**Product**
A hydraulic slew drive for small cranes, work platforms and forestry heads. It is one closed unit that carries the upper works on the base and turns them.

**Why**
Machine builders now buy the slewing bearing, gearing and brake separately and align them on the machine. They want to bolt on one unit and connect two hoses.

**Goals**
- 1,500 units a year
- Factory cost at most €1,200, motor included
- Endless rotation both ways, at least 2 rev/min from 50 L/min of oil
- Working torque 8,500 Nm at no more than 140 bar
- Holds 60 kNm at rest with the oil shut off; the host's valve then closes both lines
- Carries, each taken alone: 120 kNm tilting moment, 900 kN pressing on the base, 300 kN sideways
- Backlash when new at most 0.1° at the output

**Fit**
- Base: 20 M16 bolts, class 10.9, on a 365 mm circle
- Load: 20 M16 bolts, class 10.9, on a 479 mm circle
- At most 125 mm between the two bolted faces
- Plan at most 750 × 750 mm with motor, without hoses
- Clear opening of at least 250 mm through the middle
- At most 115 kg with motor
- Bought motor with SAE A two-bolt flange, 6B spline and G 1/2 ports, as builders stock them. It must be changeable with the load in place.

**Environment and service**
- Outdoors, -30 to +60 °C, with vibration and washing; IP65
- Intermittent duty
- Greased with a hand gun, with nothing taken apart

**Maker**
- We are a machine works for bearings and gears.
- There is no budget for a special-purpose gear machine.
- Two fitters with a hoist assemble each unit.

## Design

## What the crane asks

The hardest case is standing still. Holding 60 kNm is seven times the working torque, so it sizes the gearing. The tilting moment sizes the bearing, and the 125 mm height decides where the motor goes.

| Choice | Option | At the brief's limits | Result |
|---|---|---|---|
| Drive | Upright motor and pinion | The motor alone is 178 mm long, so it stands past a bolted face; it also needs a brake | out |
| | Worm on a tangent, motor in line | Lies within the height; needs a brake too | chosen |
| | The same, with a motor at each end | 2 × 381 = 762 mm long, against 750 | out |
| Worm starts | Two | Lead angle 8.7°; slips if friction falls below about 0.15 | out |
| | One | Lead angle 4.4°; holds down to about 0.08 | chosen |
| Worm form | Straight | Contact ratio about 1.4, so one tooth at times takes everything | out |
| | Hourglass | Wraps five to six teeth | chosen |
| Bearing | Bought slewing ring with a bolted gear ring | One more large ring and bolted joint to pay for | out on cost |
| | Gear and outer race in one ring | One blank, with race and teeth about one axis | chosen |

## Speed and torque from the host's oil

The wheel has 104 teeth of module 5, so the ratio is 104:1. With a 200 cm³ motor, 50 L/min gives 50 / (0.2 × 104) = 2.4 rev/min before leakage.

A worm that locks is inefficient. I assume 30%, so the worm needs 8,500 / (104 × 0.30) = 272 Nm. That is about 107 bar with a motor efficiency of 80%.

## Sharing 233 kN among the teeth

Worm and wheel meet at a mean radius of 257.5 mm. Holding 60 kNm puts 60,000 / 0.2575 = 233 kN along the worm and about 76 kN across it.

A wheel tooth is about 11 mm thick at its root and 42 mm wide. One tooth alone would see 233,000 / 460 = 507 MPa in shear, and steel that yields at 650 MPa in tension shears at about 375. Shared by five, it averages about 100 MPa. Bending at the root I estimate at 430 MPa, still to be tested. Each tooth touches the worm only along a line from root to tip, so the pressure on these unhardened flanks must be worked out too, at the hardest-loaded tooth.

The worm's root is 56 mm. Its bearing pairs are 236 mm apart, middle to middle. The reaction is 76/2 + 233 × 32.5/236 = 70 kN, and the bending moment 70 × 0.118 = 8.3 kNm. That makes 480 MPa, plus 95 MPa of thrust. The wheel's 42CrMo4, which yields at about 650, would leave a margin of 1.13, where crane parts usually get about 1.5. So the worm is made of 31CrMoV9, a nitriding steel, ordered tempered to yield at 1.5 × 575 = 860 MPa; it costs more and cuts slower.

The thread is cut on a lathe, since there is no budget for a generating machine. The root is therefore straight, while the crest curves from 72 mm at the throat to 78 mm at the ends.

## Catching the worm's thrust

One 33209 tapered bearing is rated at about 145 kN static. A single row good for 233 kN would be about 110 mm across; with 7.5 mm of iron above and below, the barrel would fill the whole 125 mm. A matched tandem pair at each end gives about 290 kN and stays at 85 mm. Each pair takes one direction.

Thrust passes through the cup and a shim to the cap's spigot, then to eight M12 screws at 29 kN each, against a proof load of 70. The spigot's thinnest ring has 1,595 mm², so it sees 146 MPa; ductile iron yields at about 280.

The barrel is bored through at 85 mm. The 78 mm worm slides in with its bearings already pressed on.

## One row of balls for every load

Each groove is two 13 mm arcs that touch the 25 mm balls at 45°, so one row takes thrust, side load and tilt. There are 50 balls on a 420 mm track. Tilt gives a peak of 4.37 × 120,000 / (0.42 × 50 × 0.707) = 35 kN a ball. I estimate the limit at 55 kN.

The balls enter through a 28 mm hole in the inner ring, closed by a pinned plug. The groove dips 0.3 mm there, so the soft plug takes next to no load. About three balls carry little or nothing in the dip. If the tilt peaks there, I estimate 48 kN on their neighbours.

The inner ring sits in a turned seat with 0.1 mm play, which fixes the centre distance and so the backlash.

## Keeping water out and grease moving

A sprung lip runs on the top plate's rim, and a second seal wipes the inner ring's face. Five nipples feed the raceway, the mesh and the worm bearings. The outer barrel ducts slant outward, so grease passes through the rollers.

## How each piece is made at 1,500 a year

| Piece | Material | Process | What it asks of the shape |
|---|---|---|---|
| Housing | ductile iron | sand cast, turned, bored | parting at the worm axis, 1.5° draft, 9 mm pan wall |
| Motor adapter, end cap | ductile iron | sand cast, turned | draft; shared spigot and screw pattern |
| Inner ring | 42CrMo4 | rolled ring, turned, drilled, raceway hardened and ground | threads clear of the hard zone |
| Worm wheel | 42CrMo4 | rolled ring, turned, hobbed, raceway hardened and ground | hub below the tooth roots, so that the hob runs out |
| Filling plug | 42CrMo4 | turned | groove to match the dip |
| Top plate | C45 | rolled ring, turned, drilled | lead-in for the lip |
| Worm | 31CrMoV9, yield 860 MPa | turned, broached, nitrided, ground | necks beside the thread, chip room behind the spline |
| Spacers | PA6 | injection moulded | parted at mid-thickness |
| Outer seal, raceway seal | NBR | compression moulded | shapes that strip off the core |
| Seal case | DC01 | sheet ring, rim spun up | a bend radius |

A welded housing would save the pattern but cost welding labour on every unit. At this volume I expect the casting to come out cheaper, but I have no prices yet.

## Bought parts

Motor, balls, tapered bearings with spacer rings, shims, shaft seal, O-rings, garter spring, dowel, nipples with caps, screws and port plugs.

## Order of assembly

1. Press the bearings on the worm and slide it into the barrel.
2. Fit shims, adapter and end cap, with their seals and screws.
3. Nest the two rings on the bench. Feed in spacers and balls by turns; fit plug, pin and raceway seal.
4. Lower the ring into mesh with a slight turn; fit its six screws.
5. Press in the outer seal; fit the top plate and its screw.
6. Fit the nipples, then the motor with two screws.

## Check against the brief

| Target | Verdict |
|---|---|
| 2 rev/min from 50 L/min, endless | met if the motor leaks less than a sixth: 2.4 before leakage, no stop |
| 8,500 Nm within 140 bar | to be tested; estimate 107 bar |
| Hold 60 kNm | missed under vibration, where the hold needs a brake. Without vibration the sums made so far pass, the worm's with a margin of 1.5, and are to be tested; the one for flank pressure is missing. Friction under the base bolts holds 20 × 118 kN × 0.15 × 0.1825 m = 65 kNm, only 8% more than needed, so the assumed 0.15 must be checked on the host's own base |
| Tilt 120 kNm | to be tested at the plug; 35 kN a ball elsewhere |
| 900 kN pressing | met: 900 / (47 × 0.707) = 27 kN a ball, half the estimated limit of 55 |
| 300 kN sideways | to be tested at the plug; 21 kN a ball elsewhere, and bolt friction holds 354 kN |
| Backlash 0.1° | to be tested; 0.3 mm of play in the teeth would make about 0.11° at worst, with seat play and the ball play of an unloaded bearing. They are hobbed with 0.2 mm, which takes off 0.1 / 260 rad = 0.02° and leaves about 0.09°, of which 0.04° is in the teeth; whether they still run free is to be tested |
| Bolt circles, motor flange, spline, ports | met: 20 M16 each on 365 and 479 mm; SAE A pilot of 82.55 mm with two M12 on 106.4 mm; 6B spline of 25.4 mm; G 1/2 |
| Height 125 mm | met: 112 between the faces. The worm's axis lies 112 − 59 = 53 mm below the mounting face, so a brake more than 2 × 53 = 106 mm across would stand past it; whether one that slim gives 577 Nm is to be checked |
| Plan 750 × 750 mm | met without the brake: 666 × 654; the brake may stand out 750 − 381 − 203 = 166 mm past the end cap |
| Opening 250 mm | met: about 298 between the nipple caps |
| Mass 115 kg | missed: 117 before the brake |
| Motor change, greasing | greasing met: three nipples on the barrel and two in the bore. The motor comes off with two screws, but until the brake is in, only the worm's friction then holds the load |
| IP65, -30 to +60 °C | to be tested |
| €1,200 | not costed: every piece has to be priced, brake included; the one-piece gear ring, the casting and the bought bearings serve it, the brake and the worm's steel add to it |

Weak spots, of which the mass, the heat, the brake and the room for hoses stay open:
- The second bearing at each end, with its spacer rings, adds 1.8 kg in all, most of the excess mass. A brake will add more, and I see no cheap cut that covers both: how far above 115 kg may the buyer go?
- Some 70% of the worm's input becomes heat, about 5 kW at full torque and speed, so the duty must be intermittent. How long one run may last at +60 °C I have yet to work out.
- Vibration can creep a locked worm, so the host's closed valve must back it up. An orbital motor leaks even then, so the worm's tail needs a spring-applied brake for 60,000 / 104 = 577 Nm; it also holds with the motor off. The closed lines can trap pressure, so its release needs a third hose that the host drains at rest: will the buyer take one?
- Changing the worm means taking the slewing ring out.
- The ports end 6 mm below the mounting plane, so hose fittings rise past it beside the base: does the buyer's base leave them room?
- Loads are checked singly, not combined.

The model that follows doesn't have the brake yet. Still to be worked out are a brake that gives its torque in the space there is, and the end cap and worm tail that take it. I won't release the drive until the brake is in, the flank pressure, run time and cost are worked out, and the buyer has answered on the mass, the third hose and the room for fittings.

design.py (build123d, millimetres) builds the pieces and their assembly, and ends with product, the parts list, where each made piece names the folder of its shop programs. Its other words: bodies: what moves as one, the first standing still; joins: how the copies of a body hold; joints: a tree, each at 0 in the pose drawn; flexible: thin and springy; couples: gears, screws, belts and cables; order: each copy with the way it comes from, and how far; show: about six seconds of the product at work; stands: false if it is held, hung or bolted down; mounted: what a wall, door or bench holds; part_of: the larger machine; yearly: how many are made in a year; spec: the ratings, loads, sizes and flows of such a product; lead: screwed in along its way; tools: tool points with their payload.

FILE: design.py
"""Enclosed worm slew drive, 17-inch class, 104:1, with an orbital hydraulic motor. It lies on its output face."""
from math import acos, atan, cos, degrees, hypot, pi, radians, sin, sqrt, tan

from build123d import *


# Levels above the output face
RIM_Z, PLATE_T, RING_Z, TEETH_Z, AXIS_Z = 3, 16, 26, 38, 59
WHEEL_TOP, CEILING_Z, SEAT_Z, PAN_TOP, HEIGHT = 80, 90, 92, 100, 112

# Housing
PAN_D, PAN_CORNER, WALL, FACE_D, BORE_D = 570, 24, 9, 405, 330
DRAFT, CAST_R, EDGE = 1.5, 4, 1
SLOPE = tan(radians(DRAFT))
BULGE_D, BULGE_Y = 524, -32  # the rim thickens where it crosses the barrel
CENTRES, BARREL_L, BARREL_D, BLOCK_D, FLATS = 290, 350, 104, 130, 100
BLOCK_X, WAIST_X = 135, 125
WINDOW = (200, 50, 20)  # where worm and wheel meet
CORE_D, MOUTH_D, LEDGE_Z, END_FACE_D, LEAD_IN = 78, 530, 22, 134, 0.8
DECK = [(197, -35), (165, -280)]  # the ribs' outer edge
RECESS = [(58, -170), (108, -280)]  # their inner edge
DECK_Z, RECESS_DRAFT = 66, 15

# Bolt circles of the 17-inch class: 20 x M16 on each face
BOLTS, FIXED_PCD, OUTPUT_PCD, BOLT_CLEAR = 20, 365, 479, 18
BOLT_AT = range(0, 360, 360 // BOLTS)
PITCH = {6: 1, 8: 1.25, 10: 1.5, 12: 1.75, 16: 2}
CORE = {6: 5, 8: 6.8, 10: 8.5, 12: 10.2, 16: 14}
SUNK = {6: (6.6, 13, 7), 8: (9, 15, 12), 10: (11, 20, 11), 12: (13.5, 19, 13)}  # hole, counterbore, its depth
TAP = {6: 15, 8: 13, 10: 18, 12: 24, 16: 30}
RETAINER_AT, RING_SCREW_AT, PLATE_SCREW_AT = (9, 189), (45, 135, 225, 315), (81,)
POSE = -1.5

# Four-point ball bearing
TRACK_D, BALL_D, BALLS, GROOVE_R, BALL_PLAY = 420, 25, 50, 13, 0.03
ARCH = (GROOVE_R - BALL_D / 2 - BALL_PLAY) * cos(radians(45))
SEAT_D, SEAT_PLAY, SEAT_MOUTH_Z, WHEEL_BORE, HUB_D = 417, 0.1, 84, 423, 504  # the seat centres the inner ring, and so sets the mesh
RING_D = SEAT_D - SEAT_PLAY
RING_SEAT = [(SEAT_D / 2 + 1.5, SEAT_MOUTH_Z - 1), (SEAT_D / 2, SEAT_MOUTH_Z + 2), (SEAT_D / 2, SEAT_Z)]
SPACER_D, SPACER_L, SPACER_WEB, SPACER_HOLE, SPACER_FACE = 23, 4, 1.3, 7, 12
BALL_STEP = 360 / BALLS
ROW_SLACK = BALLS * (TRACK_D * sin(radians(BALL_STEP / 2)) - BALL_D - SPACER_WEB)  # enough for the last ball, too little for a spacer to tip
ORBIT = (1 + BALL_D * cos(radians(45)) / TRACK_D) / 2  # turns of the rolling ball row for one of the wheel
PLUG_AT, PLUG_D, PLUG_L, PLUG_PLAY, PULL_TAP = 279, 28, 38, 0.04, 7
DIP, DIP_OFFSET = 0.3, 20  # at the plug the raceway stays soft and dips, about an offset axis, so that the balls pass it unloaded
PLUG_BACK = (BORE_D - FIXED_PCD) / 2
PLUG_GLAND_X = PLUG_BACK + 6
PIN_D, PIN_L, PIN_TIGHT = 10.01, 55, 9.98

# Hourglass worm, one right-hand start, wrapped round five to six stub teeth of a helical wheel; each bears along a line from root to tip.
# It locks at rest; under vibration it can creep, as the blocked motor leaks
MODULE, TEETH, PRESSURE, HELIX, SHIFT, BACKLASH = 5, 104, 20, 4, -0.4, 0.2
PITCH_R = TEETH * MODULE / (2 * cos(radians(HELIX)))
WHEEL_LEAD = 2 * pi * PITCH_R / tan(radians(HELIX))
TIP_R, ROOT_R = 261, PITCH_R + (SHIFT - 1.25) * MODULE
THROAT_D, WORM_D, WORM_TURNS = 72, 78, 7  # the crest stays clear of the hobbed root fillet
WORM_ROOT_D = 56  # the root is straight where a generating machine would curve it like the crest
CREST_ARC = CENTRES - THROAT_D / 2
EASE, EASE_AT = 0.05, 2.5  # so many turns from the throat the flanks stand back, to lead the teeth in
REGISTER_D, REGISTER_Z, REGISTER_PLAY = 450, 12, 0.12  # the wheel's collar centres the top plate in the seal
WHEEL_OUTSIDE = [((REGISTER_D - REGISTER_PLAY) / 2 - EDGE / 2, REGISTER_Z), ((REGISTER_D - REGISTER_PLAY) / 2, REGISTER_Z + EDGE), ((REGISTER_D - REGISTER_PLAY) / 2, PLATE_T),
                 (HUB_D / 2 - EDGE, PLATE_T), (HUB_D / 2, PLATE_T + EDGE), (HUB_D / 2, TEETH_Z), (TIP_R, TEETH_Z + 3), (TIP_R, WHEEL_TOP - 3), (HUB_D / 2, WHEEL_TOP)]
WHEEL_INSIDE = [(WHEEL_BORE / 2, REGISTER_Z), (WHEEL_BORE / 2, WHEEL_TOP - EDGE), (WHEEL_BORE / 2 + EDGE, WHEEL_TOP)]

JOURNAL_D, CUP_D, BEARING_T, CONE_W, CUP_W, JOURNAL_FIT, ROW_STEP = 45, 85, 32, 32, 25, 0.02, 35
SPIGOT_L, SHIM_T, SPIGOT_BORE, SPIGOT_FOOT = 23, 0.5, 72, 66  # the spigot thickens toward its O-ring groove
CUP_X = BARREL_L / 2 - SPIGOT_L - SHIM_T
SHOULDER_X = CUP_X - BEARING_T - ROW_STEP
SHOULDER_D, NECK_D, RELIEF_D, LAND_D, RELIEF_W = 62, 55.5, 44.4, 40, 3
THREAD_X = sqrt(CREST_ARC**2 - (CENTRES - WORM_D / 2) ** 2)
NECK_X, TAPER_X, COLLAR_X, JOURNAL_X, NOSE_X = 48, 68, 76, 153, 190
SPLINE_D, SPLINE_ROOT, SPLINE_W, SPLINE_PLAY = 25.4, 21.6, 6.35, 0.1  # SAE 6B, 1 inch
SOCKET_L, CHIP_D, CHIP_L, SOCKET_DEPTH = 36, 27, 6, 45
SOCKET = [(14, NOSE_X), (SPLINE_ROOT / 2, NOSE_X - 4), (SPLINE_ROOT / 2, NOSE_X - SOCKET_DEPTH)]  # its mouth leads the motor's shaft in
JOURNAL_R = (JOURNAL_D + JOURNAL_FIT) / 2
WORM_NOSE = [(LAND_D / 2 - 1, NOSE_X), (LAND_D / 2, NOSE_X - 3), (LAND_D / 2, JOURNAL_X + 2), (JOURNAL_R, JOURNAL_X - 1)]
WORM_TAIL = [(JOURNAL_R - 1, JOURNAL_X), (JOURNAL_R, JOURNAL_X - 1)]
WORM_HALF = [(JOURNAL_R, SHOULDER_X + RELIEF_W), (RELIEF_D / 2, SHOULDER_X + RELIEF_W), (RELIEF_D / 2, SHOULDER_X), (SHOULDER_D / 2, SHOULDER_X),
             (SHOULDER_D / 2, COLLAR_X), (NECK_D / 2, TAPER_X), (NECK_D / 2, NECK_X), (WORM_D / 2, THREAD_X)]

# Motor adapter and end cap
CAP_T, CAP_CHAMFER = 28, 5
CAP_PCD, CAP_SCREW_AT = 106, [side + a for side in (0, 180) for a in (-44, -21, 21, 44)]
SPIGOT_D, SHAFT_HOLE, SHAFT_SEAL_D, SHAFT_SEAL_W, SHAFT_SEAL_FIT = CUP_D - 0.06, 44, 62, 8, 0.3
SEAL_SEAT = [(SHAFT_SEAL_D / 2 + LEAD_IN, 0), (SHAFT_SEAL_D / 2, 2 * LEAD_IN), (SHAFT_SEAL_D / 2, SHAFT_SEAL_W)]
ORING_CORD, GLAND_H, GLAND_W, GLAND_Z = 2, 1.6, 3, -3
GLAND_D, PLUG_GLAND_D = CUP_D - 2 * GLAND_H, PLUG_D - 2 * GLAND_H
GREASE_Z = -19  # where the barrel's duct meets the spigot
PILOT_RING = (77, 2.5)  # an O-ring under the motor's pilot keeps the spline's grease in and water out
PILOT_D, PILOT_DEPTH, MOTOR_PCD, MOTOR_SCREW_AT = 82.55, 8, 106.4, (0, 180)  # SAE A, two bolts

# Motor, from its flange face
FLANGE_T, MOTOR_D, MOTOR_L, PORT_Z, PORT_SPAN, PAD_H = 15, 99, 171, 44, 47, 47
FLANGE_CORNERS, FLANGE_R, EAR_R = [(84, 0), (0, 54), (-84, 0), (0, -54)], 45, 21
MOTOR_NECK = [(41, 0), (41, 81), (51, 88), (51, 112), (MOTOR_D / 2, 113)]
MOTOR_SEAMS, PAD_SIZE, TIE_BOLTS, TIE_PCD, TIE_HEAD = (114.5, 119, 157.5), (37, 45, 3), 7, 76, (13, 7)
MOTOR_SHAFT_D, MOTOR_SHAFT_L, PILOT_L = 28, 46, 6
PORT_D, PORT_PITCH, PORT_TAP, PORT_PLUG_L = 20.955, 1.814, 14, 10  # G 1/2

# Top plate, outer seal and raceway seal (wiper)
PLATE_D, PLATE_BORE, SEAL_D, SEAL_W, WIPER_BORE = 508, 428, 542, 12, 402
WIPER_D, WIPER_Z, WIPER_T, SQUEEZE = 429, 19, 3, 0.9
PLATE_OUTSIDE = [(PLATE_D / 2 - EDGE, 0), (PLATE_D / 2, EDGE), (PLATE_D / 2, PLATE_T - 3), (PLATE_D / 2 - 1.5, PLATE_T)]
PLATE_INSIDE = [(PLATE_BORE / 2 + EDGE, 0), (PLATE_BORE / 2, EDGE), (PLATE_BORE / 2, REGISTER_Z - 0.5), (REGISTER_D / 2, REGISTER_Z - 0.5),
                (REGISTER_D / 2, PLATE_T - 0.5), (REGISTER_D / 2 + 0.5, PLATE_T)]
RIM_SEAT = [(SEAL_D / 2 + 1.5, RIM_Z - 1), (SEAL_D / 2, RIM_Z + 2), (SEAL_D / 2, RIM_Z + SEAL_W)]
CASE_BORE, CASE_D, CASE_Z, CASE_H, CASE_T, CASE_BEND = 518, 539, 1, 9, 1, 0.8  # the outer seal's steel case
GARTER, GARTER_Z, LIP_GRIP, SEAL_FIT = (514.5, 3), 7.5, 1, 0.4
SEAL_POCKETS, SEAL_POCKET = 36, (7, 9, CASE_Z)  # left by the pads that hold the case in the mould
SEAL_OUTSIDE = [(PLATE_D / 2 - LIP_GRIP, 8), (PLATE_D / 2 + 0.6, 4), (PLATE_D / 2 + 1, 0), (SEAL_D / 2 + SEAL_FIT, 0), (SEAL_D / 2 + SEAL_FIT, SEAL_W - 2)]
SEAL_INSIDE = [(SEAL_D / 2 - 0.5, SEAL_W), (CASE_D / 2 - 2, SEAL_W), (CASE_D / 2 - 2.5, 3), (GARTER[0] / 2 + 0.5, 3), (GARTER[0] / 2 - 0.5, 10.5), (PLATE_D / 2 + 1, 10.5)]
WIPER_OUTSIDE = [(WIPER_BORE / 2, RING_Z - WIPER_Z - 1), (WHEEL_BORE / 2 - 3, -SQUEEZE / 2), (WIPER_D / 2 + 0.04, -SQUEEZE / 2)]
WIPER_INSIDE = [(WIPER_D / 2 + 0.04, WIPER_T + SQUEEZE / 2), (WHEEL_BORE / 2 - 4, WIPER_T + SQUEEZE / 2), (WIPER_BORE / 2 + 1, RING_Z - WIPER_Z + SQUEEZE)]

# Grease nipples DIN 71412 A M10x1 and their dust caps
NIPPLE_X, BORE_NIPPLE_AT, NIPPLE_HEAD, NIPPLE_TAP, SPOT_D, SPOT, DUCT_D = 148, (63, 243), 6.5, 7.5, 16, 1, 4
BARREL_DUCT, RING_DUCT, DUCT_SLANT = 22, 36, 25  # the outer barrel ducts slant outward, so that grease goes through the bearings
DUST_BORE, DUST_D, DUST_Z, DUST_DEPTH, DUST_TOP = NIPPLE_HEAD, 8.2, 7, 14, 15.5
BEAD_D, BEAD_Z = NIPPLE_HEAD - 0.3, 9.9  # snaps under the nipple's head
DUST_INSIDE = [(0, 0), (NIPPLE_HEAD / 2, 0), (DUST_BORE / 2, BEAD_Z - 1), (BEAD_D / 2, BEAD_Z - 0.3), (BEAD_D / 2, BEAD_Z + 0.3), (DUST_BORE / 2, BEAD_Z + 0.6),
               (DUST_BORE / 2 - 0.05, DUST_DEPTH - 1), (DUST_BORE / 2 - 1, DUST_DEPTH), (0, DUST_DEPTH)]
LOOP_X, LOOP_Z, LOOP_R, TETHER_D = 8.5, 9, 4.5, 1.2

ON_BASE = (Align.CENTER, Align.CENTER, Align.MIN)
UNDER = (Align.CENTER, Align.CENTER, Align.MAX)
SIDES = (-1, 1)
WORM_AXIS = Pos(0, -CENTRES, AXIS_Z)
PLUG = Rot(Z=PLUG_AT) * Pos(FIXED_PCD / 2, 0, AXIS_Z)
PLUG_MOUTH = PLUG * Pos(X=PLUG_BACK - EDGE) * Rot(Y=-90)
PORTS = [Pos(side * PORT_SPAN / 2, PAD_H, PORT_Z) * Rot(X=-90) for side in SIDES]
BARREL_NIPPLES = [WORM_AXIS * Pos(x, SPOT - d / 2) * Rot(X=90) for x, d in ((-NIPPLE_X, BLOCK_D), (0, BARREL_D), (NIPPLE_X, BLOCK_D))]
BARREL_DUCTS = [p * Pos(Z=-NIPPLE_TAP / 2 - 1) * Rot(Y=side * DUCT_SLANT) for p, side in zip(BARREL_NIPPLES, (1, 0, -1))]
BORE_NIPPLES = [Rot(Z=a + 90) * Pos(0, 0.2 - BORE_D / 2, AXIS_Z) * Rot(X=-90) for a in BORE_NIPPLE_AT]
NIPPLES = BARREL_NIPPLES + BORE_NIPPLES


def polar(r, angle):
    return r * cos(radians(angle)), r * sin(radians(angle))


def circle_of(pcd, angles, z, down=False):
    """Places on a bolt circle that face up, or down."""
    return [Pos(*polar(pcd / 2, a), z) * Rot(X=180 * down) for a in angles]


def barrel_end(side, x=BARREL_L / 2):
    """A place on the worm axis that faces out of the barrel: side -1 is the motor's."""
    return Plane((side * x, -CENTRES, AXIS_Z), x_dir=(0, side, 0), z_dir=(side, 0, 0)).location


def turned(*section):
    """A section of (radius, z) corners, revolved about z."""
    with BuildPart() as part:
        with BuildSketch(Plane.XZ):
            Polygon(*section, align=None)
        revolve()
    return part.part


def band(bore, outside, z0, z1):
    return turned((bore / 2, z0), (outside / 2, z0), (outside / 2, z1), (bore / 2, z1))


def tapped(size, depth=None):
    """A blind tapped hole under each current place."""
    depth = depth or TAP[size]
    Cylinder(CORE[size] / 2, depth + 2 * PITCH[size], align=UNDER, mode=Mode.SUBTRACT)
    Cylinder(size / 2, depth, align=UNDER, mode=Mode.SUBTRACT)


def sunk(size, through):
    hole, bore, depth = SUNK[size]
    CounterBoreHole(hole / 2, bore / 2, depth, through)


def grease_ways(seats, ducts, length):
    """Spot faces, M10x1 threads and the ducts behind them."""
    with Locations(*seats):
        Cylinder(SPOT_D / 2, 3 * SPOT, align=ON_BASE, mode=Mode.SUBTRACT)
        for d, depth in ((10, NIPPLE_TAP), (9, NIPPLE_TAP + 2)):
            Cylinder(d / 2, depth, align=UNDER, mode=Mode.SUBTRACT)
    with Locations(*ducts):
        Cylinder(DUCT_D / 2, length, align=UNDER, mode=Mode.SUBTRACT)


def both_sides(half):
    return [*half, *[(-x, y) for x, y in reversed(half)]]


def housing_body():
    """The casting's outside, drafted both ways from the level of the worm axis."""
    r, low, top = PAN_D / 2, SLOPE * (AXIS_Z - RIM_Z), AXIS_Z + FLATS / 2
    with BuildPart() as recess:
        with BuildSketch(Plane.XY.offset(PAN_TOP)):
            Polygon(*both_sides(RECESS)[::-1], align=None)
        extrude(amount=HEIGHT - PAN_TOP - 1, taper=-RECESS_DRAFT)
        with Locations(WORM_AXIS):
            Cylinder(BARREL_D / 2, BARREL_L, rotation=(0, 90, 0), mode=Mode.SUBTRACT)
        fillet(recess.edges().group_by(Axis.Z)[0], CAST_R)
    with BuildPart() as barrel:
        with BuildSketch() as outline:
            Polygon(*both_sides([(BARREL_L / 2, 0), (BARREL_L / 2, BLOCK_D / 2), (BLOCK_X, BLOCK_D / 2), (WAIST_X, BARREL_D / 2)]), align=None)
            fillet(outline.vertices().filter_by(lambda v: abs(v.X) <= BLOCK_X), 2 * CAST_R)
        revolve(axis=Axis.X)
        Box(2 * BARREL_L, 2 * BLOCK_D, FLATS, mode=Mode.INTERSECT)
        with BuildSketch():  # web between barrel and pan
            Rectangle(2 * BLOCK_X, BARREL_D / 2 - WALL, align=(Align.CENTER, Align.MIN))
        extrude(amount=-FLATS / 2)
    with BuildPart() as body:
        with BuildSketch(Plane.XY.offset(DECK_Z)):
            Polygon(*both_sides(DECK)[::-1], align=None)
        extrude(amount=top - DECK_Z, taper=DRAFT)
        fillet(body.edges().group_by(Axis.Z)[-1].filter_by(Axis.X, reverse=True), CAST_R / 2)
        with BuildSketch(Plane.YZ) as pan:
            Polygon((0, RIM_Z), (r - low, RIM_Z), (r, AXIS_Z), (r - SLOPE * (PAN_TOP - AXIS_Z), PAN_TOP), (0, PAN_TOP), align=None)
            fillet(pan.vertices().group_by(Axis.Y)[-1].sort_by(Axis.X)[-1], PAN_CORNER)
        revolve()
        fillet(body.edges(Select.NEW).filter_by(lambda e: abs(e.center().X) > DECK[1][0] and e.center().Z > AXIS_Z + 1), CAST_R)
        add(recess.part, mode=Mode.SUBTRACT)
        with BuildSketch(Plane.YZ) as boss:
            foot = FACE_D / 2 + SLOPE * (HEIGHT - PAN_TOP)
            Polygon((0, SEAT_Z), (foot + WALL, PAN_TOP), (foot, PAN_TOP), (FACE_D / 2, HEIGHT), (0, HEIGHT), align=None)
            fillet(boss.vertices().sort_by_distance((foot, PAN_TOP))[0], CAST_R / 2)
        revolve()
        add(WORM_AXIS * barrel.part)
        with Locations((0, BULGE_Y)):
            add(turned((0, RIM_Z), (BULGE_D / 2 - low, RIM_Z), (BULGE_D / 2, AXIS_Z), (BULGE_D / 2 - CAST_R, PAN_TOP - PAN_CORNER), (0, PAN_TOP - PAN_CORNER)))
        for z in (top, top - FLATS):  # where the mounting boss and the rim rise from the flats
            fillet(body.edges().filter_by(GeomType.CIRCLE).filter_by(lambda e: abs(e.center().Z - z) < 0.01 and e.radius > BORE_D / 2), CAST_R / 2)
    return body.part


def pan_room():
    """The cored room round the wheel, with a collar for the ring's seat."""
    r, collar = PAN_D / 2 - WALL, SEAT_D / 2 + WALL
    with BuildPart() as sleeves:  # the barrel's wall runs on inside the pan, round the bearing cups
        with Locations(WORM_AXIS):
            Cylinder(BARREL_D / 2, BARREL_L, rotation=(0, 90, 0))
        Cylinder(MOUTH_D / 2, HEIGHT, align=ON_BASE, mode=Mode.SUBTRACT)
    with BuildPart() as room:
        with BuildSketch(Plane.YZ) as section:
            Polygon((0, 0), (MOUTH_D / 2, 0), (MOUTH_D / 2, LEDGE_Z), (r - 1, LEDGE_Z + WALL), (r, AXIS_Z), (r - 1, CEILING_Z),
                    (collar + WALL, CEILING_Z), (collar, SEAT_MOUTH_Z), (0, SEAT_MOUTH_Z), align=None)
            fillet(section.vertices().filter_by(lambda v: LEDGE_Z <= v.Y <= LEDGE_Z + WALL or collar <= v.X <= collar + WALL), CAST_R)
            fillet(section.vertices().group_by(Axis.Y)[-1].sort_by(Axis.X)[-1], PAN_CORNER - WALL)
        revolve()
        add(sleeves.part, mode=Mode.SUBTRACT)
        with BuildSketch(Plane.XZ.offset(CENTRES)):
            with Locations((0, AXIS_Z)):
                RectangleRounded(*WINDOW)
        extrude(amount=-BLOCK_D / 2)
    return room.part


def make_housing():
    with BuildPart() as housing:
        add(housing_body())
        add(pan_room(), mode=Mode.SUBTRACT)
        add(turned((0, 0), *RIM_SEAT, (0, RIM_Z + SEAL_W)), mode=Mode.SUBTRACT)
        add(turned((0, SEAT_MOUTH_Z - 1), *RING_SEAT, (0, SEAT_Z)), mode=Mode.SUBTRACT)
        Cylinder(BORE_D / 2, HEIGHT, align=ON_BASE, mode=Mode.SUBTRACT)
        with Locations(barrel_end(-1), barrel_end(1)):
            Cylinder(END_FACE_D / 2, CAP_T, align=ON_BASE, mode=Mode.SUBTRACT)
            CounterSinkHole(CUP_D / 2, CUP_D / 2 + LEAD_IN, BARREL_L / 2, 90)  # bored through: the worm slides in and out with its bearings on
            with Locations(*circle_of(CAP_PCD, CAP_SCREW_AT, 0)):
                tapped(12)
        with Locations(*circle_of(FIXED_PCD, BOLT_AT, HEIGHT)):
            Hole(BOLT_CLEAR / 2, HEIGHT - SEAT_Z)
        with Locations(*circle_of(FIXED_PCD, RETAINER_AT, HEIGHT)):
            sunk(6, HEIGHT - SEAT_Z)
        with Locations(*circle_of(FIXED_PCD, RING_SCREW_AT, SEAT_Z, down=True)):
            tapped(8)
        grease_ways(BARREL_NIPPLES, BARREL_DUCTS, BARREL_DUCT)
    return housing.part


def raceway(side, track_r=TRACK_D / 2):
    """Gothic-arch groove that touches the balls at 45 degrees: side -1 is the inner ring's."""
    with BuildPart() as groove:
        with BuildSketch(Plane.XZ):
            for way, mode in ((1, Mode.ADD), (-1, Mode.INTERSECT)):
                with Locations((track_r - side * ARCH, AXIS_Z + way * ARCH)):
                    Circle(GROOVE_R, mode=mode)
        revolve()
    return groove.part


def raceway_dip():
    """Deepest on +x."""
    return Pos(X=-DIP_OFFSET) * Rot(Z=180) * raceway(-1, TRACK_D / 2 + DIP_OFFSET - DIP)


def ring_blank():
    with BuildPart() as blank:
        add(band(BORE_D, RING_D, RING_Z, SEAT_Z))
        chamfer(blank.edges().filter_by(GeomType.CIRCLE), EDGE)
        add(raceway(-1), mode=Mode.SUBTRACT)
        add(Rot(Z=PLUG_AT) * raceway_dip(), mode=Mode.SUBTRACT)
    return blank.part


def make_inner_ring():
    with BuildPart() as ring:
        add(ring_blank())
        with Locations(*circle_of(FIXED_PCD, BOLT_AT, SEAT_Z)):
            tapped(16)
        with Locations(*circle_of(FIXED_PCD, RETAINER_AT, SEAT_Z)):
            tapped(6)
        with Locations(*circle_of(FIXED_PCD, RING_SCREW_AT, RING_Z, down=True)):
            sunk(8, SEAT_Z - RING_Z)
        with Locations(PLUG):
            Cylinder(PLUG_D / 2, RING_D - BORE_D, rotation=(0, 90, 0), mode=Mode.SUBTRACT)
        with Locations(PLUG_MOUTH):
            Cone(PLUG_D / 2, PLUG_D / 2 + 2 * EDGE, 2 * EDGE, align=UNDER, mode=Mode.SUBTRACT)
        with Locations(*circle_of(FIXED_PCD, [PLUG_AT], RING_Z, down=True)):
            Hole(PIN_TIGHT / 2, SEAT_Z - RING_Z)
        grease_ways(BORE_NIPPLES, BORE_NIPPLES, RING_DUCT)
    return ring.part


def make_filling_plug():
    """Closes the hole that the balls go in by; its grooved tip is flush with the raceway's dip. The origin is on its pin."""
    with BuildPart() as plug:
        with BuildSketch(Plane.YZ.offset(PLUG_BACK)):
            Circle((PLUG_D - PLUG_PLAY) / 2)
        extrude(amount=PLUG_L)
        with Locations((-FIXED_PCD / 2, 0, -AXIS_Z)):
            add(raceway_dip(), mode=Mode.SUBTRACT)
        Hole(PIN_TIGHT / 2, PLUG_D)
        with Locations(Pos(X=PLUG_GLAND_X) * Rot(Y=90)):
            add(band(PLUG_GLAND_D, PLUG_D, -GLAND_W / 2, GLAND_W / 2), mode=Mode.SUBTRACT)
        with Locations(Pos(X=PLUG_BACK) * Rot(Y=-90)):
            tapped(6, PULL_TAP)
    return plug.part


def half_gap(r, backlash=0):
    """Degrees from the middle of a gap of the wheel to its involute flank at radius r."""
    pressure = atan(tan(radians(PRESSURE)) / cos(radians(HELIX)))
    roll = acos(PITCH_R * cos(pressure) / r)
    at_pitch = pi / (2 * TEETH) + (backlash / 2 - SHIFT * MODULE * tan(pressure)) / PITCH_R
    return degrees(at_pitch + tan(roll) - roll - tan(pressure) + pressure)


def tooth_gap():
    """One gap on +x, inclined by the worm's mean lead angle."""
    flank = [polar(r, half_gap(r, BACKLASH)) for r in (ROOT_R, (ROOT_R + TIP_R) / 2, TIP_R + 1)]
    with BuildPart() as gap:
        for z in (TEETH_Z, WHEEL_TOP):
            with BuildSketch(Pos(Z=z) * Rot(Z=360 * (z - AXIS_Z) / WHEEL_LEAD)):
                with BuildLine():
                    ThreePointArc(*flank)
                    mirror(about=Plane.XZ)
                    for x, y in flank[::2]:
                        Line((x, y), (x, -y))
                make_face()
        loft(ruled=True)
    return gap.part


def make_worm_wheel():
    """The bearing's outer ring, with the teeth round it."""
    with BuildPart() as wheel:
        add(turned(*WHEEL_OUTSIDE, *WHEEL_INSIDE[::-1]))
        add(raceway(1), mode=Mode.SUBTRACT)
        add(band(TRACK_D, WIPER_D, WIPER_Z, WIPER_Z + WIPER_T), mode=Mode.SUBTRACT)
        with Locations(*circle_of(OUTPUT_PCD, BOLT_AT, PLATE_T, down=True)):
            tapped(16)
        with Locations(*circle_of(OUTPUT_PCD, PLATE_SCREW_AT, PLATE_T, down=True)):
            tapped(10)
        with PolarLocations(0, TEETH):
            add(tooth_gap(), mode=Mode.SUBTRACT)
    return wheel.part


def make_top_plate():
    with BuildPart() as plate:
        add(turned(*PLATE_OUTSIDE, *PLATE_INSIDE[::-1]))
        with Locations(*circle_of(OUTPUT_PCD, BOLT_AT, 0, down=True)):
            CounterSinkHole(BOLT_CLEAR / 2, BOLT_CLEAR / 2 + EDGE, PLATE_T, 90)
        with Locations(*circle_of(OUTPUT_PCD, PLATE_SCREW_AT, 0, down=True)):
            sunk(10, PLATE_T)
    return plate.part


def spline(play=0):
    """SAE 6B section."""
    with BuildSketch() as section:
        with PolarLocations(0, 3):
            Rectangle(2 * SPLINE_D, SPLINE_W - play)
        Circle((SPLINE_D - play) / 2, mode=Mode.INTERSECT)
        Circle((SPLINE_ROOT - play) / 2)
    return section.sketch


def worm_flank(r, turns, side):
    """Where along the worm a flank of the wheel's tooth crosses radius r, so many turns from the throat."""
    z = 0
    for _ in range(6):
        z = (CENTRES - r) * tan(radians((turns + side / 2) * 360 / TEETH - side * half_gap(hypot(CENTRES - r, z))))
    return z + side * EASE * (turns / EASE_AT) ** 6


def worm_groove(start):
    """One turn of the groove: the wheel's tooth, which swings about the wheel's axis as the worm turns."""
    radii = [WORM_ROOT_D / 2 + 3 * n for n in range(5)]
    with BuildPart() as groove:
        for turns in [start + n / 16 for n in range(17)]:
            with BuildSketch(Plane.XZ.rotated((0, 0, 360 * turns))):
                with BuildLine():
                    flanks = [Spline([(r, worm_flank(r, turns, side)) for r in radii]) for side in SIDES]
                    for end in (0, 1):
                        Line(flanks[0] @ end, flanks[1] @ end)
                make_face()
        loft()
    return groove.part


def make_worm():
    """Along z, with the motor's socket at +z."""
    tail, nose = [(r, -z) for r, z in WORM_TAIL + WORM_HALF], WORM_NOSE + WORM_HALF
    with BuildPart() as worm:
        with BuildSketch(Plane.YZ):
            with BuildLine():
                Polyline(*tail[::-1], (0, -JOURNAL_X), (0, NOSE_X), *nose)
                ThreePointArc(nose[-1], (THROAT_D / 2, 0), tail[-1])
            make_face()
        revolve()
        for turn in range(WORM_TURNS):
            add(worm_groove(turn - WORM_TURNS / 2), mode=Mode.SUBTRACT)
        with BuildSketch(Plane.XY.offset(NOSE_X)):
            add(spline())
        extrude(amount=-SOCKET_L, mode=Mode.SUBTRACT)
        with Locations((0, 0, NOSE_X - SOCKET_L - CHIP_L)):  # room for the broach's chips
            Cylinder(CHIP_D / 2, CHIP_L, align=ON_BASE, mode=Mode.SUBTRACT)
        add(turned((0, NOSE_X), *SOCKET, (0, NOSE_X - SOCKET_DEPTH)), mode=Mode.SUBTRACT)
    return worm.part


def cap_blank():
    """What both barrel caps share. z = 0 bears on the barrel; the spigot clamps the bearing cup."""
    with BuildPart() as cap:
        with BuildSketch():
            Circle(BLOCK_D / 2)
            Rectangle(2 * BLOCK_D, FLATS, mode=Mode.INTERSECT)
        extrude(amount=CAP_T, taper=DRAFT)
        add(turned((SPIGOT_BORE / 2, -SPIGOT_L), (SPIGOT_D / 2, -SPIGOT_L), (SPIGOT_D / 2, 0), (SPIGOT_FOOT / 2, 0)))
        add(band(GLAND_D, CUP_D, GLAND_Z - GLAND_W / 2, GLAND_Z + GLAND_W / 2), mode=Mode.SUBTRACT)
        with Locations((0, 0, GREASE_Z)):
            Cylinder(DUCT_D / 2, BLOCK_D, rotation=(0, 90, 0), mode=Mode.SUBTRACT)
        with Locations(*circle_of(CAP_PCD, CAP_SCREW_AT, CAP_T)):
            sunk(12, CAP_T)
    return cap.part


def make_end_cap():
    r = BLOCK_D / 2
    with BuildPart() as cap:
        add(cap_blank())
        add(turned((r - CAP_CHAMFER, CAP_T), (r, CAP_T - CAP_CHAMFER), (r, CAP_T)), mode=Mode.SUBTRACT)
    return cap.part


def make_motor_adapter():
    with BuildPart() as adapter:
        add(cap_blank())
        add(turned((0, 0), *SEAL_SEAT, (0, SHAFT_SEAL_W)), mode=Mode.SUBTRACT)
        with Locations((0, 0, CAP_T)):
            CounterBoreHole(SHAFT_HOLE / 2, PILOT_D / 2, PILOT_DEPTH, CAP_T)
        with Locations(*circle_of(MOTOR_PCD, MOTOR_SCREW_AT, CAP_T)):
            Hole(12 / 2, CAP_T)  # M12
    return adapter.part


def make_spacer():
    """A cup for a ball on each side."""
    r, h = SPACER_D / 2, SPACER_L / 2
    with BuildPart() as spacer:
        add(turned((SPACER_HOLE / 2, -h), (SPACER_FACE / 2, -h), (r, -1), (r, 1), (SPACER_FACE / 2, h), (SPACER_HOLE / 2, h)))
        with Locations(*[(0, 0, way * (BALL_D + SPACER_WEB) / 2) for way in (-1, 1)]):
            Sphere(BALL_D / 2, mode=Mode.SUBTRACT)
    return spacer.part


def make_seal_case():
    """Angle ring that keeps the outer seal round and tight in the housing."""
    r0, r1 = CASE_BORE / 2, CASE_D / 2
    with BuildPart() as case:
        with BuildSketch(Plane.XZ) as section:
            Polygon((r0, 0), (r1, 0), (r1, CASE_H), (r1 - CASE_T, CASE_H), (r1 - CASE_T, CASE_T), (r0, CASE_T), align=None)
            fillet(section.vertices().sort_by_distance((r1, 0))[0], CASE_BEND + CASE_T)
            fillet(section.vertices().sort_by_distance((r1 - CASE_T, CASE_T))[0], CASE_BEND)
        revolve()
    return case.part


def make_outer_seal():
    """Rubber over the case: its back is tight in the housing, and a garter spring holds its lip on the top plate's rim."""
    with BuildPart() as seal:
        add(turned(*SEAL_OUTSIDE, *SEAL_INSIDE))
        add(Pos(Z=GARTER_Z) * make_round_ring(*GARTER), mode=Mode.SUBTRACT)
        with PolarLocations((SEAL_D + PLATE_D) / 4 + 1, SEAL_POCKETS):
            Box(*SEAL_POCKET, align=ON_BASE, mode=Mode.SUBTRACT)
        add(Pos(Z=CASE_Z) * make_seal_case(), mode=Mode.SUBTRACT)
    return seal.part


def make_raceway_seal():
    """Its foot is tight in the wheel's groove, its lip presses on the inner ring's face."""
    return turned(*WIPER_OUTSIDE, *WIPER_INSIDE)


# Bought parts
def make_nipple_cap():
    """Cup, tether and keeper ring in one, with the origin on its nipple's seat."""
    r = DUST_D / 2
    with BuildPart() as cap:
        add(turned((0, DUST_Z - 0.2), (r + 1.4, DUST_Z), (r + 1.4, DUST_Z + 1), (r, DUST_Z + 1.5), (r, DUST_TOP - 1), (r - 0.7, DUST_TOP - 0.3), (0, DUST_TOP)))
        with Locations((0, 0, LOOP_Z - LOOP_R)):
            add(turned((0, -0.95), (r + 0.5, -0.75), (r + 0.5, 0.75), (0, 0.95)))
        with BuildLine(Plane.XZ) as tether:
            Line((r - 0.4, LOOP_Z - LOOP_R), (LOOP_X, LOOP_Z - LOOP_R))
            CenterArc((LOOP_X, LOOP_Z), LOOP_R, -90, 180)
            Line((LOOP_X, LOOP_Z + LOOP_R), (r - 0.4, LOOP_Z + LOOP_R))
        with BuildSketch(Plane((r - 0.4, 0, LOOP_Z - LOOP_R), z_dir=(1, 0, 0))):
            Circle(TETHER_D / 2)
        sweep(path=tether.line)
        add(turned(*DUST_INSIDE), mode=Mode.SUBTRACT)
    return cap.part


def motor_journal(play):
    r = MOTOR_SHAFT_D / 2 + play
    return turned((0, -8), (r, -8), (r, 10 - play), (r + 6, 10 - play), (r + 6, 30 + play), (0, 30 + play))


def make_motor():
    """Orbital motor, from its flange face along z, ports toward +y."""
    r, pilot = MOTOR_D / 2, PILOT_D / 2 - 0.03
    with BuildPart() as motor:
        with BuildSketch() as flange:
            Polygon(*FLANGE_CORNERS, align=None)
            fillet(flange.vertices().filter_by(lambda v: abs(v.X) < 1), FLANGE_R)
            fillet(flange.vertices().filter_by(lambda v: abs(v.Y) < 1), EAR_R)
        extrude(amount=FLANGE_T)
        add(turned((0, -PILOT_L), (pilot, -PILOT_L), (pilot, 0), *MOTOR_NECK, (r, MOTOR_L - 2), (r - 2, MOTOR_L), (0, MOTOR_L)))
        for z in MOTOR_SEAMS:
            add(turned((r - 0.6, z), (r + 0.2, z - 0.8), (r + 0.2, z + 0.8)), mode=Mode.SUBTRACT)
        with BuildSketch(*PORTS):
            RectangleRounded(*PAD_SIZE)
        extrude(amount=-PAD_H)
        with Locations(*PORTS):
            CounterBoreHole(6, PORT_D / 2, PORT_TAP, PORT_TAP + 6)
        with BuildSketch(Plane.XY.offset(MOTOR_L)):
            with PolarLocations(TIE_PCD / 2, TIE_BOLTS, -90):
                RegularPolygon(TIE_HEAD[0] / 2, 6)
        extrude(amount=TIE_HEAD[1])
        with Locations(*circle_of(MOTOR_PCD, MOTOR_SCREW_AT, 0)):
            Hole(SUNK[12][0] / 2, FLANGE_T)
        add(motor_journal(0.03), mode=Mode.SUBTRACT)
    return motor.part


def make_motor_shaft():
    with BuildPart() as shaft:
        add(motor_journal(0))
        with BuildSketch():
            add(spline(SPLINE_PLAY))
        extrude(amount=-MOTOR_SHAFT_L)
        add(turned((10, -MOTOR_SHAFT_L), (13, -MOTOR_SHAFT_L), (13, 2 - MOTOR_SHAFT_L)), mode=Mode.SUBTRACT)
    return shaft.part


def make_port_plug():
    with BuildPart() as plug:
        add(turned((0, -PORT_PLUG_L), (PORT_D / 2, -PORT_PLUG_L), (PORT_D / 2, 0), (16.5, 0), (16, 5), (14, 5), (14, 1.5), (6, 1.5), (5, 5), (0, 5)))
        with PolarLocations(0, 2, 45, 180):
            Box(30, 2, 4.5, align=ON_BASE)
    return plug.part


def make_bearing_cone():
    """Inner ring with its rollers; z = 0 bears on the worm's shoulder."""
    r = JOURNAL_D / 2
    return turned((r + 1.5, 0), (32, 0), (32, 4), (39, 4), (40.47, BEARING_T - CUP_W), (34.23, CONE_W - 1), (28, CONE_W - 3), (28, CONE_W), (r, CONE_W), (r, 1.5))


def make_bearing_cup():
    return turned((40.5, BEARING_T - CUP_W), (CUP_D / 2, BEARING_T - CUP_W), (CUP_D / 2, BEARING_T), (34, BEARING_T))


def make_cone_spacer():
    return band(JOURNAL_D + 0.2, 56, CONE_W, ROW_STEP)


def make_cup_spacer():
    r, top = SPIGOT_D / 2, ROW_STEP + BEARING_T - CUP_W
    return turned((SPIGOT_BORE / 2, BEARING_T), (r, BEARING_T), (r, top), (40.7, top), (40.7, top - 4))


def make_shim():
    return band(SPIGOT_BORE, SPIGOT_D, 0, SHIM_T)


def make_shaft_seal():
    r0, r1 = LAND_D / 2, (SHAFT_SEAL_D + SHAFT_SEAL_FIT) / 2
    return turned((r1, 0), (r1, SHAFT_SEAL_W), (r0 + 1, SHAFT_SEAL_W), (r0 - SQUEEZE / 2, 2), (r0 + 1, 1), (r0 + 2.5, 1), (r0 + 3, 5.5), (r1 - 2.5, 5.5), (r1 - 2.5, 0))


def make_round_ring(middle, cord=ORING_CORD):
    """An O-ring or a garter spring, stretched into its groove."""
    with BuildPart() as ring:
        Torus(middle / 2, cord / 2)
    return ring.part


def make_ball():
    with BuildPart() as ball:
        Sphere(BALL_D / 2)
    return ball.part


def make_plug_pin():
    r = PIN_D / 2
    return turned((3, 0), (r - 0.5, 0), (r, 0.5), (r, PIN_L - 2), (r - 0.5, PIN_L), (0, PIN_L), (0, 12), (3, 10))


def make_nipple():
    r = NIPPLE_HEAD / 2
    with BuildPart() as nipple:
        add(turned((1, -5.5), (5, -5.5), (5, 0), (r, 0), (r, 7.8), (2.4, 8.8), (2.4, 9.5), (r, 10.5), (r, 12), (2.2, 13.5), (1, 13.5)))
        with BuildSketch():
            RegularPolygon(11 / 2, 6, major_radius=False)
            Circle(1, mode=Mode.SUBTRACT)
        extrude(amount=3.5)
    return nipple.part


def make_screw(size, length):
    """ISO 4762."""
    head, key = {6: (10, 5), 8: (13, 6), 10: (16, 8), 12: (18, 10)}[size]
    with BuildPart() as screw:
        add(turned((0, -length), (size / 2 - 0.6, -length), (size / 2, 0.6 - length), (size / 2, 0), (head / 2, 0), (head / 2, 0.9 * size), (head / 2 - 0.1 * size, size), (0, size)))
        with BuildSketch(Plane.XY.offset(size)):
            RegularPolygon(key / 2, 6, major_radius=False)
        extrude(amount=-0.55 * size, mode=Mode.SUBTRACT)
    return screw.part


def on_track(steps):
    """A place so many ball pitches from the filling hole, with z along the track."""
    return Rot(Z=PLUG_AT + steps * BALL_STEP) * Pos(TRACK_D / 2 * cos(radians(steps % 1 * BALL_STEP)), 0, AXIS_Z) * Rot(X=90)

MOTOR_FACE = barrel_end(-1, BARREL_L / 2 + CAP_T)

if __name__ == "__main__":
    output, spun = Rot(Z=POSE), Rot(Z=POSE * TEETH)
    ball, spacer, cone, cup, shim, o_ring = make_ball(), make_spacer(), make_bearing_cone(), make_bearing_cup(), make_shim(), make_round_ring(GLAND_D + GLAND_H)
    nipple, nipple_cap, port_plug = make_nipple(), make_nipple_cap(), make_port_plug()
    retainer, ring_screw, m12 = make_screw(6, 25), make_screw(8, 65), make_screw(12, 35)
    assembly = Compound(children=[
        Location() * make_housing(),  # Housing-1
        Location() * make_inner_ring(),  # Inner ring-1
        PLUG * make_filling_plug(),  # Filling plug-1
        PLUG * Pos(X=PLUG_GLAND_X) * Rot(Y=90) * make_round_ring(PLUG_GLAND_D + GLAND_H),  # Plug O-ring-1
        PLUG * Pos(Z=RING_Z - AXIS_Z + 1) * make_plug_pin(),  # Plug pin-1
        *[on_track(BALLS - n) * ball for n in range(1, BALLS + 1)],  # Ball
        *[on_track(BALLS - n + 0.5) * spacer for n in range(1, BALLS + 1)],  # Spacer
        output * make_worm_wheel(),  # Worm wheel-1
        output * make_top_plate(),  # Top plate-1
        output * Pos(Z=WIPER_Z) * make_raceway_seal(),  # Raceway seal-1
        Pos(Z=RIM_Z) * make_outer_seal(),  # Outer seal-1
        Pos(Z=RIM_Z + CASE_Z) * make_seal_case(),  # Seal case-1
        Pos(Z=RIM_Z + GARTER_Z) * make_round_ring(*GARTER),  # Garter spring-1
        *[output * p * make_screw(10, 20) for p in circle_of(OUTPUT_PCD, PLATE_SCREW_AT, SUNK[10][2], down=True)],  # Plate screw
        *[p * ring_screw for p in circle_of(FIXED_PCD, RING_SCREW_AT, RING_Z + SUNK[8][2], down=True)],  # Ring screw
        *[p * retainer for p in circle_of(FIXED_PCD, RETAINER_AT, HEIGHT - SUNK[6][2])],  # Retaining screw
        barrel_end(-1, 0) * spun * make_worm(),  # Worm-1
        *[barrel_end(side, SHOULDER_X + row) * cone for row in (0, ROW_STEP) for side in SIDES],  # Bearing cone
        *[barrel_end(side, SHOULDER_X + row) * cup for row in (0, ROW_STEP) for side in SIDES],  # Bearing cup
        *[barrel_end(side, SHOULDER_X) * make_cone_spacer() for side in SIDES],  # Cone spacer
        *[barrel_end(side, SHOULDER_X) * make_cup_spacer() for side in SIDES],  # Cup spacer
        *[barrel_end(side, CUP_X) * shim for side in SIDES],  # Shim
        *[barrel_end(side) * Pos(Z=GLAND_Z) * o_ring for side in SIDES],  # O-ring
        barrel_end(-1) * make_motor_adapter(),  # Motor adapter-1
        barrel_end(-1) * make_shaft_seal(),  # Shaft seal-1
        barrel_end(1) * make_end_cap(),  # End cap-1
        *[barrel_end(side) * p * m12 for side in SIDES for p in circle_of(CAP_PCD, CAP_SCREW_AT, CAP_T - SUNK[12][2])],  # Cap screw
        MOTOR_FACE * Pos(Z=-(PILOT_L + PILOT_DEPTH) / 2) * make_round_ring(sum(PILOT_RING), PILOT_RING[1]),  # Pilot O-ring-1
        MOTOR_FACE * make_motor(),  # Motor-1
        MOTOR_FACE * spun * make_motor_shaft(),  # Motor shaft-1
        *[MOTOR_FACE * p * m12 for p in circle_of(MOTOR_PCD, MOTOR_SCREW_AT, FLANGE_T)],  # Motor screw
        *[MOTOR_FACE * p * port_plug for p in PORTS],  # Port plug
        *[p * nipple for p in NIPPLES],  # Grease nipple
        *[p * nipple_cap for p in NIPPLES],  # Nipple cap
    ])


def put(name, numbers, way, travel, **more):
    return {"put": [f"{name}-{n}" for n in numbers], "from": list(way), "travel": travel, **more}


def fed(name, n, steps):
    """In through the filling hole, then along the track. The row closes up to let a ball past the spacers beside the hole."""
    beside = {1: -1} if steps else {1: -1, BALLS: 1}
    aside = {"aside": {f"Spacer-{k}": [*polar(ROW_SLACK / 2, PLUG_AT + way * (90 + BALL_STEP / 2)), 0] for k, way in beside.items()}} if name == "Ball" else {}
    turn = {"turn": {"at": [0, 0, AXIS_Z], "axis": UP, "angle": -steps * BALL_STEP}} if steps else {}
    return put(name, [n], INWARD, 70, **turn, **aside)


def bearing_pair(n, way):
    inner, outer = ({"put": [f"Bearing cone-{k}", f"Bearing cup-{k}"], "from": way, "travel": 110} for k in (n, n + 2))
    return inner, put("Cone spacer", [n], way, 80), put("Cup spacer", [n], way, 80), outer


def made(folder, material, finish, **more):
    return {"folder": folder, "material": material, "finish": finish, **more}


def thread(male, d, pitch, place, length):
    return {"male": male, "d": d, "pitch": pitch, "from": list(place.position), "to": list((place * Pos(Z=-length)).position)}


UP, DOWN, LEFT, RIGHT = [0, 0, 1], [0, 0, -1], [-1, 0, 0], [1, 0, 0]
INWARD = [*polar(-1, PLUG_AT), 0]
MOTOR = "orbital hydraulic motor 200 cm3, SAE A flange, 6B spline, G1/2 ports"
BEARING = "tapered roller bearing 33209, one of a matched tandem pair"
CONES = [f"Bearing cone-{n}" for n in range(1, 5)]
NIPPLE_WAYS = [p.z_axis.direction for p in NIPPLES]
product = {
    "name": "Hydraulic worm slew drive",
    "yearly": 1500,
    "part_of": "crane",
    "pieces": {  # the paint goes on after assembly, and leaves the inside, the seals and the mounting face free
        "Housing": made("housing", "ductile iron", "black paint"),
        "Inner ring": made("inner_ring", "alloy steel 42CrMo4", "black paint"),
        "Filling plug": made("filling_plug", "alloy steel 42CrMo4", "black paint"),
        "Worm wheel": made("worm_wheel", "alloy steel 42CrMo4", "black paint"),
        "Top plate": made("top_plate", "steel C45", "black paint"),
        "Worm": made("worm", "alloy steel 31CrMoV9", "steel"),  # tempered to yield 860 MPa, then nitrided
        "Motor adapter": made("motor_adapter", "ductile iron", "black paint"),
        "End cap": made("end_cap", "ductile iron", "black paint"),
        "Spacer": made("spacer", "PA6", "#e8e4c8 plastic"),
        "Outer seal": made("outer_seal", "rubber NBR", "dark grey rubber"),
        "Seal case": made("seal_case", "steel DC01", "blackened steel"),
        "Raceway seal": made("raceway_seal", "rubber NBR", "dark grey rubber"),
        "Nipple cap": {"bought": "tethered dust cap for DIN 71412 nipples", "material": "LDPE", "finish": "#d8231a plastic", "grams": 0.4, "flexible": True},
        "Garter spring": {"bought": "garter spring 3 x 1520, wire 0.5", "material": "stainless spring steel 301", "finish": "steel", "grams": 37, "flexible": True},  # stretched 6% on the lip
        "Motor": {"bought": MOTOR, "material": "cast iron", "finish": "black paint", "grams": 7400, "threads": [thread(False, PORT_D, PORT_PITCH, p, PORT_TAP) for p in PORTS]},
        "Motor shaft": {"bought": MOTOR, "material": "steel", "finish": "steel", "grams": 400},
        "Port plug": {"bought": "threaded transport plug G1/2", "material": "HDPE", "finish": "black plastic", "grams": 5, "threads": [thread(True, PORT_D, PORT_PITCH, Location(), PORT_PLUG_L)]},
        "Bearing cone": {"bought": BEARING, "material": "bearing steel 100Cr6", "finish": "steel", "grams": 570},
        "Bearing cup": {"bought": BEARING, "material": "bearing steel 100Cr6", "finish": "steel", "grams": 250},
        "Cone spacer": {"bought": "inner spacer ring of a matched pair 33209/DT", "material": "bearing steel 100Cr6", "finish": "steel", "grams": 20},
        "Cup spacer": {"bought": "outer spacer ring of a matched pair 33209/DT", "material": "bearing steel 100Cr6", "finish": "steel", "grams": 63},
        "Shim": {"bought": f"shim ring {SPIGOT_BORE} x {CUP_D} x {SHIM_T}", "material": "steel", "finish": "steel", "grams": 5},
        "Shaft seal": {"bought": "radial shaft seal DIN 3760 40x62x8", "material": "rubber NBR", "finish": "black rubber", "grams": 25},
        "O-ring": {"bought": f"ORING {CUP_D - 2 * ORING_CORD}x{ORING_CORD}", "material": "rubber NBR"},
        "Plug O-ring": {"bought": f"ORING {PLUG_D - 2 * ORING_CORD}x{ORING_CORD}", "material": "rubber NBR"},
        "Pilot O-ring": {"bought": "ORING {}x{}".format(*PILOT_RING), "material": "rubber NBR"},
        "Ball": {"bought": f"BALL {BALL_D}"},  # graded to the raceways at assembly
        "Plug pin": {"bought": "pull dowel ISO 8735 10x55", "material": "steel", "finish": "black paint", "grams": 31},
        "Grease nipple": {"bought": "grease nipple DIN 71412 A M10x1", "material": "steel", "finish": "zinc steel", "grams": 7, "threads": [thread(True, 10, 1, Location(), 5.5)]},
        # All screws are class 10.9 and set with threadlocker
        "Plate screw": {"bought": "ISO4762 M10x20", "finish": "zinc steel"},
        "Ring screw": {"bought": "ISO4762 M8x65", "finish": "black paint"},
        "Retaining screw": {"bought": "ISO4762 M6x25", "finish": "zinc steel"},
        "Cap screw": {"bought": "ISO4762 M12x35", "finish": "black paint"},
        "Motor screw": {"bought": "ISO4762 M12x35", "finish": "zinc steel"},
    },
    "bodies": {
        "frame": ["Housing-1"],
        "worm": ["Worm-1", *CONES, "Cone spacer-1", "Cone spacer-2", "Motor shaft-1"],
        "ball row": [f"{name}-{n + 1}" for name in ("Ball", "Spacer") for n in range(BALLS)],  # each ball also rolls
        "output": ["Worm wheel-1", "Top plate-1", "Plate screw-1", "Raceway seal-1"],
    },
    "joins": [
        ["Plug pin-1", "Inner ring-1", "press"], ["Plug pin-1", "Filling plug-1", "press"],
        *[[cone, "Worm-1", "press"] for cone in CONES],
        ["Outer seal-1", "Seal case-1", "overmould"], ["Garter spring-1", "Outer seal-1", "snap"],
        ["Shaft seal-1", "Motor adapter-1", "press"], ["Outer seal-1", "Housing-1", "press"], ["Raceway seal-1", "Worm wheel-1", "press"],
        *[[f"Nipple cap-{n}", f"Grease nipple-{n}", "snap"] for n in range(1, 6)],
    ],
    "joints": [
        {"name": "worm", "type": "hinge", "on": "frame", "moves": "worm", "at": [0, -CENTRES, AXIS_Z], "axis": LEFT},
        {"name": "slew", "type": "hinge", "on": "frame", "moves": "output", "at": [0, 0, AXIS_Z], "axis": UP},
        {"name": "orbit", "type": "hinge", "on": "frame", "moves": "ball row", "at": [0, 0, AXIS_Z], "axis": UP},  # the wheel rolls it along
    ],
    "couples": [{"follows": "slew", "drive": "worm", "ratio": 1 / TEETH, "between": ["Worm wheel-1", "Worm-1"]}],
    "order": [
        {"put": ["Housing-1"]},
        {"group": "worm shaft", "steps": [{"put": ["Worm-1"]}, *bearing_pair(1, LEFT), *bearing_pair(2, RIGHT)]},
        {"put": ["@worm shaft"], "from": LEFT, "travel": 340},
        put("Shim", [1], LEFT, 50),
        put("Shim", [2], RIGHT, 40),
        {"group": "adapter", "steps": [{"put": ["Motor adapter-1"]}, put("Shaft seal", [1], RIGHT, 20), put("O-ring", [1], RIGHT, 10)]},
        {"put": ["@adapter"], "from": LEFT, "travel": 40},
        put("Cap screw", range(1, 9), LEFT, 55),
        {"group": "cap", "steps": [{"put": ["End cap-1"]}, put("O-ring", [2], LEFT, 10)]},
        {"put": ["@cap"], "from": RIGHT, "travel": 40},
        put("Cap screw", range(9, 17), RIGHT, 55),
        {"group": "plug", "steps": [{"put": ["Filling plug-1"]}, put("Plug O-ring", [1], INWARD, 10)]},
        {"group": "slewing ring", "steps": [
            {"put": ["Worm wheel-1"]},
            put("Inner ring", [1], UP, 70),
            *[fed(name, n, BALLS - n + ahead) for n in range(1, BALLS + 1) for name, ahead in (("Spacer", 0.5), ("Ball", 0))],
            {"put": ["@plug"], "from": INWARD, "travel": 50},
            put("Plug pin", [1], DOWN, 70),
            put("Raceway seal", [1], DOWN, 20),
        ]},
        {"put": ["@slewing ring"], "from": DOWN, "travel": 100, "lead": WHEEL_LEAD, "at": [0, 0, AXIS_Z]},  # led by two studs in its M16 holes; on sealant, as is the top plate
        put("Ring screw", range(1, 5), DOWN, 110),
        put("Retaining screw", [1, 2], UP, 40),
        {"group": "lip seal", "steps": [{"put": ["Seal case-1"]}, put("Outer seal", [1], DOWN, 20), put("Garter spring", [1], UP, 20)]},
        {"put": ["@lip seal"], "from": DOWN, "travel": 20},
        put("Top plate", [1], DOWN, 20),
        put("Plate screw", [1], DOWN, 40),
        *[put(name, [n + 1], way, 20) for name in ("Grease nipple", "Nipple cap") for n, way in enumerate(NIPPLE_WAYS)],
        put("Pilot O-ring", [1], LEFT, 20),
        {"put": ["Motor-1", "Motor shaft-1"], "from": LEFT, "travel": 60},  # into a socket packed with grease
        put("Motor screw", [1, 2], LEFT, 40),
        put("Port plug", [1, 2], UP, 20),
    ],
    "show": [{"move": {"worm": slew * TEETH, "orbit": slew * ORBIT}, "seconds": seconds, "steady": True} for slew, seconds in ((180, 4), (90, 2))],
    "stands": False,
    "mounted": ["Housing-1"],  # the crane's bolts pass through it into the inner ring
    "spec": {
        "size": [666, 654, HEIGHT],
        "grams": 117000,  # with the motor
        "ip": 65,
        "mates": [["Housing-1", f"PCD {FIXED_PCD}"], ["Inner ring-1", "M16"], ["Top plate-1", f"PCD {OUTPUT_PCD}"], ["Worm wheel-1", "M16"], ["Motor adapter-1", f"holes {MOTOR_PCD}"], ["Motor-1", "G1/2"]],
        "swap": {"pull": LEFT, "grip": "Motor-1", "release": "two screws", "live": False, "tools": True},
        "work": [{"drive": "worm", "by": "motor", "out": "slew", "travel": 360 / TEETH, "newtons": 9464e3, "rated": 300e3}],
        "flows": [
            {"of": "hydraulic oil", "bar": 140, "bore": 10, **{end: list((MOTOR_FACE * p * Pos(Z=-PORT_TAP - 3)).position) for end, p in zip(("in", "out"), PORTS)}},
            *[{"of": "grease", "bore": 2, "in": list((p * Pos(Z=-NIPPLE_TAP)).position), "out": list((duct * Pos(Z=-length)).position)}
              for p, duct, length in zip(NIPPLES, BARREL_DUCTS + BORE_NIPPLES, (20, 9, 20, 32, 32))],
        ],
        "loads": [  # each taken singly
            {"joint": "slew", "newton_metres": 9464}, {"joint": "worm", "newton_metres": 300},
            {"joint": "slew", "newton_metres": 72300},
            {"on": "Top plate-1", "newtons": 1110e3, "way": UP}, {"on": "Worm wheel-1", "newtons": 414e3, "way": RIGHT},
        ],
    },
}
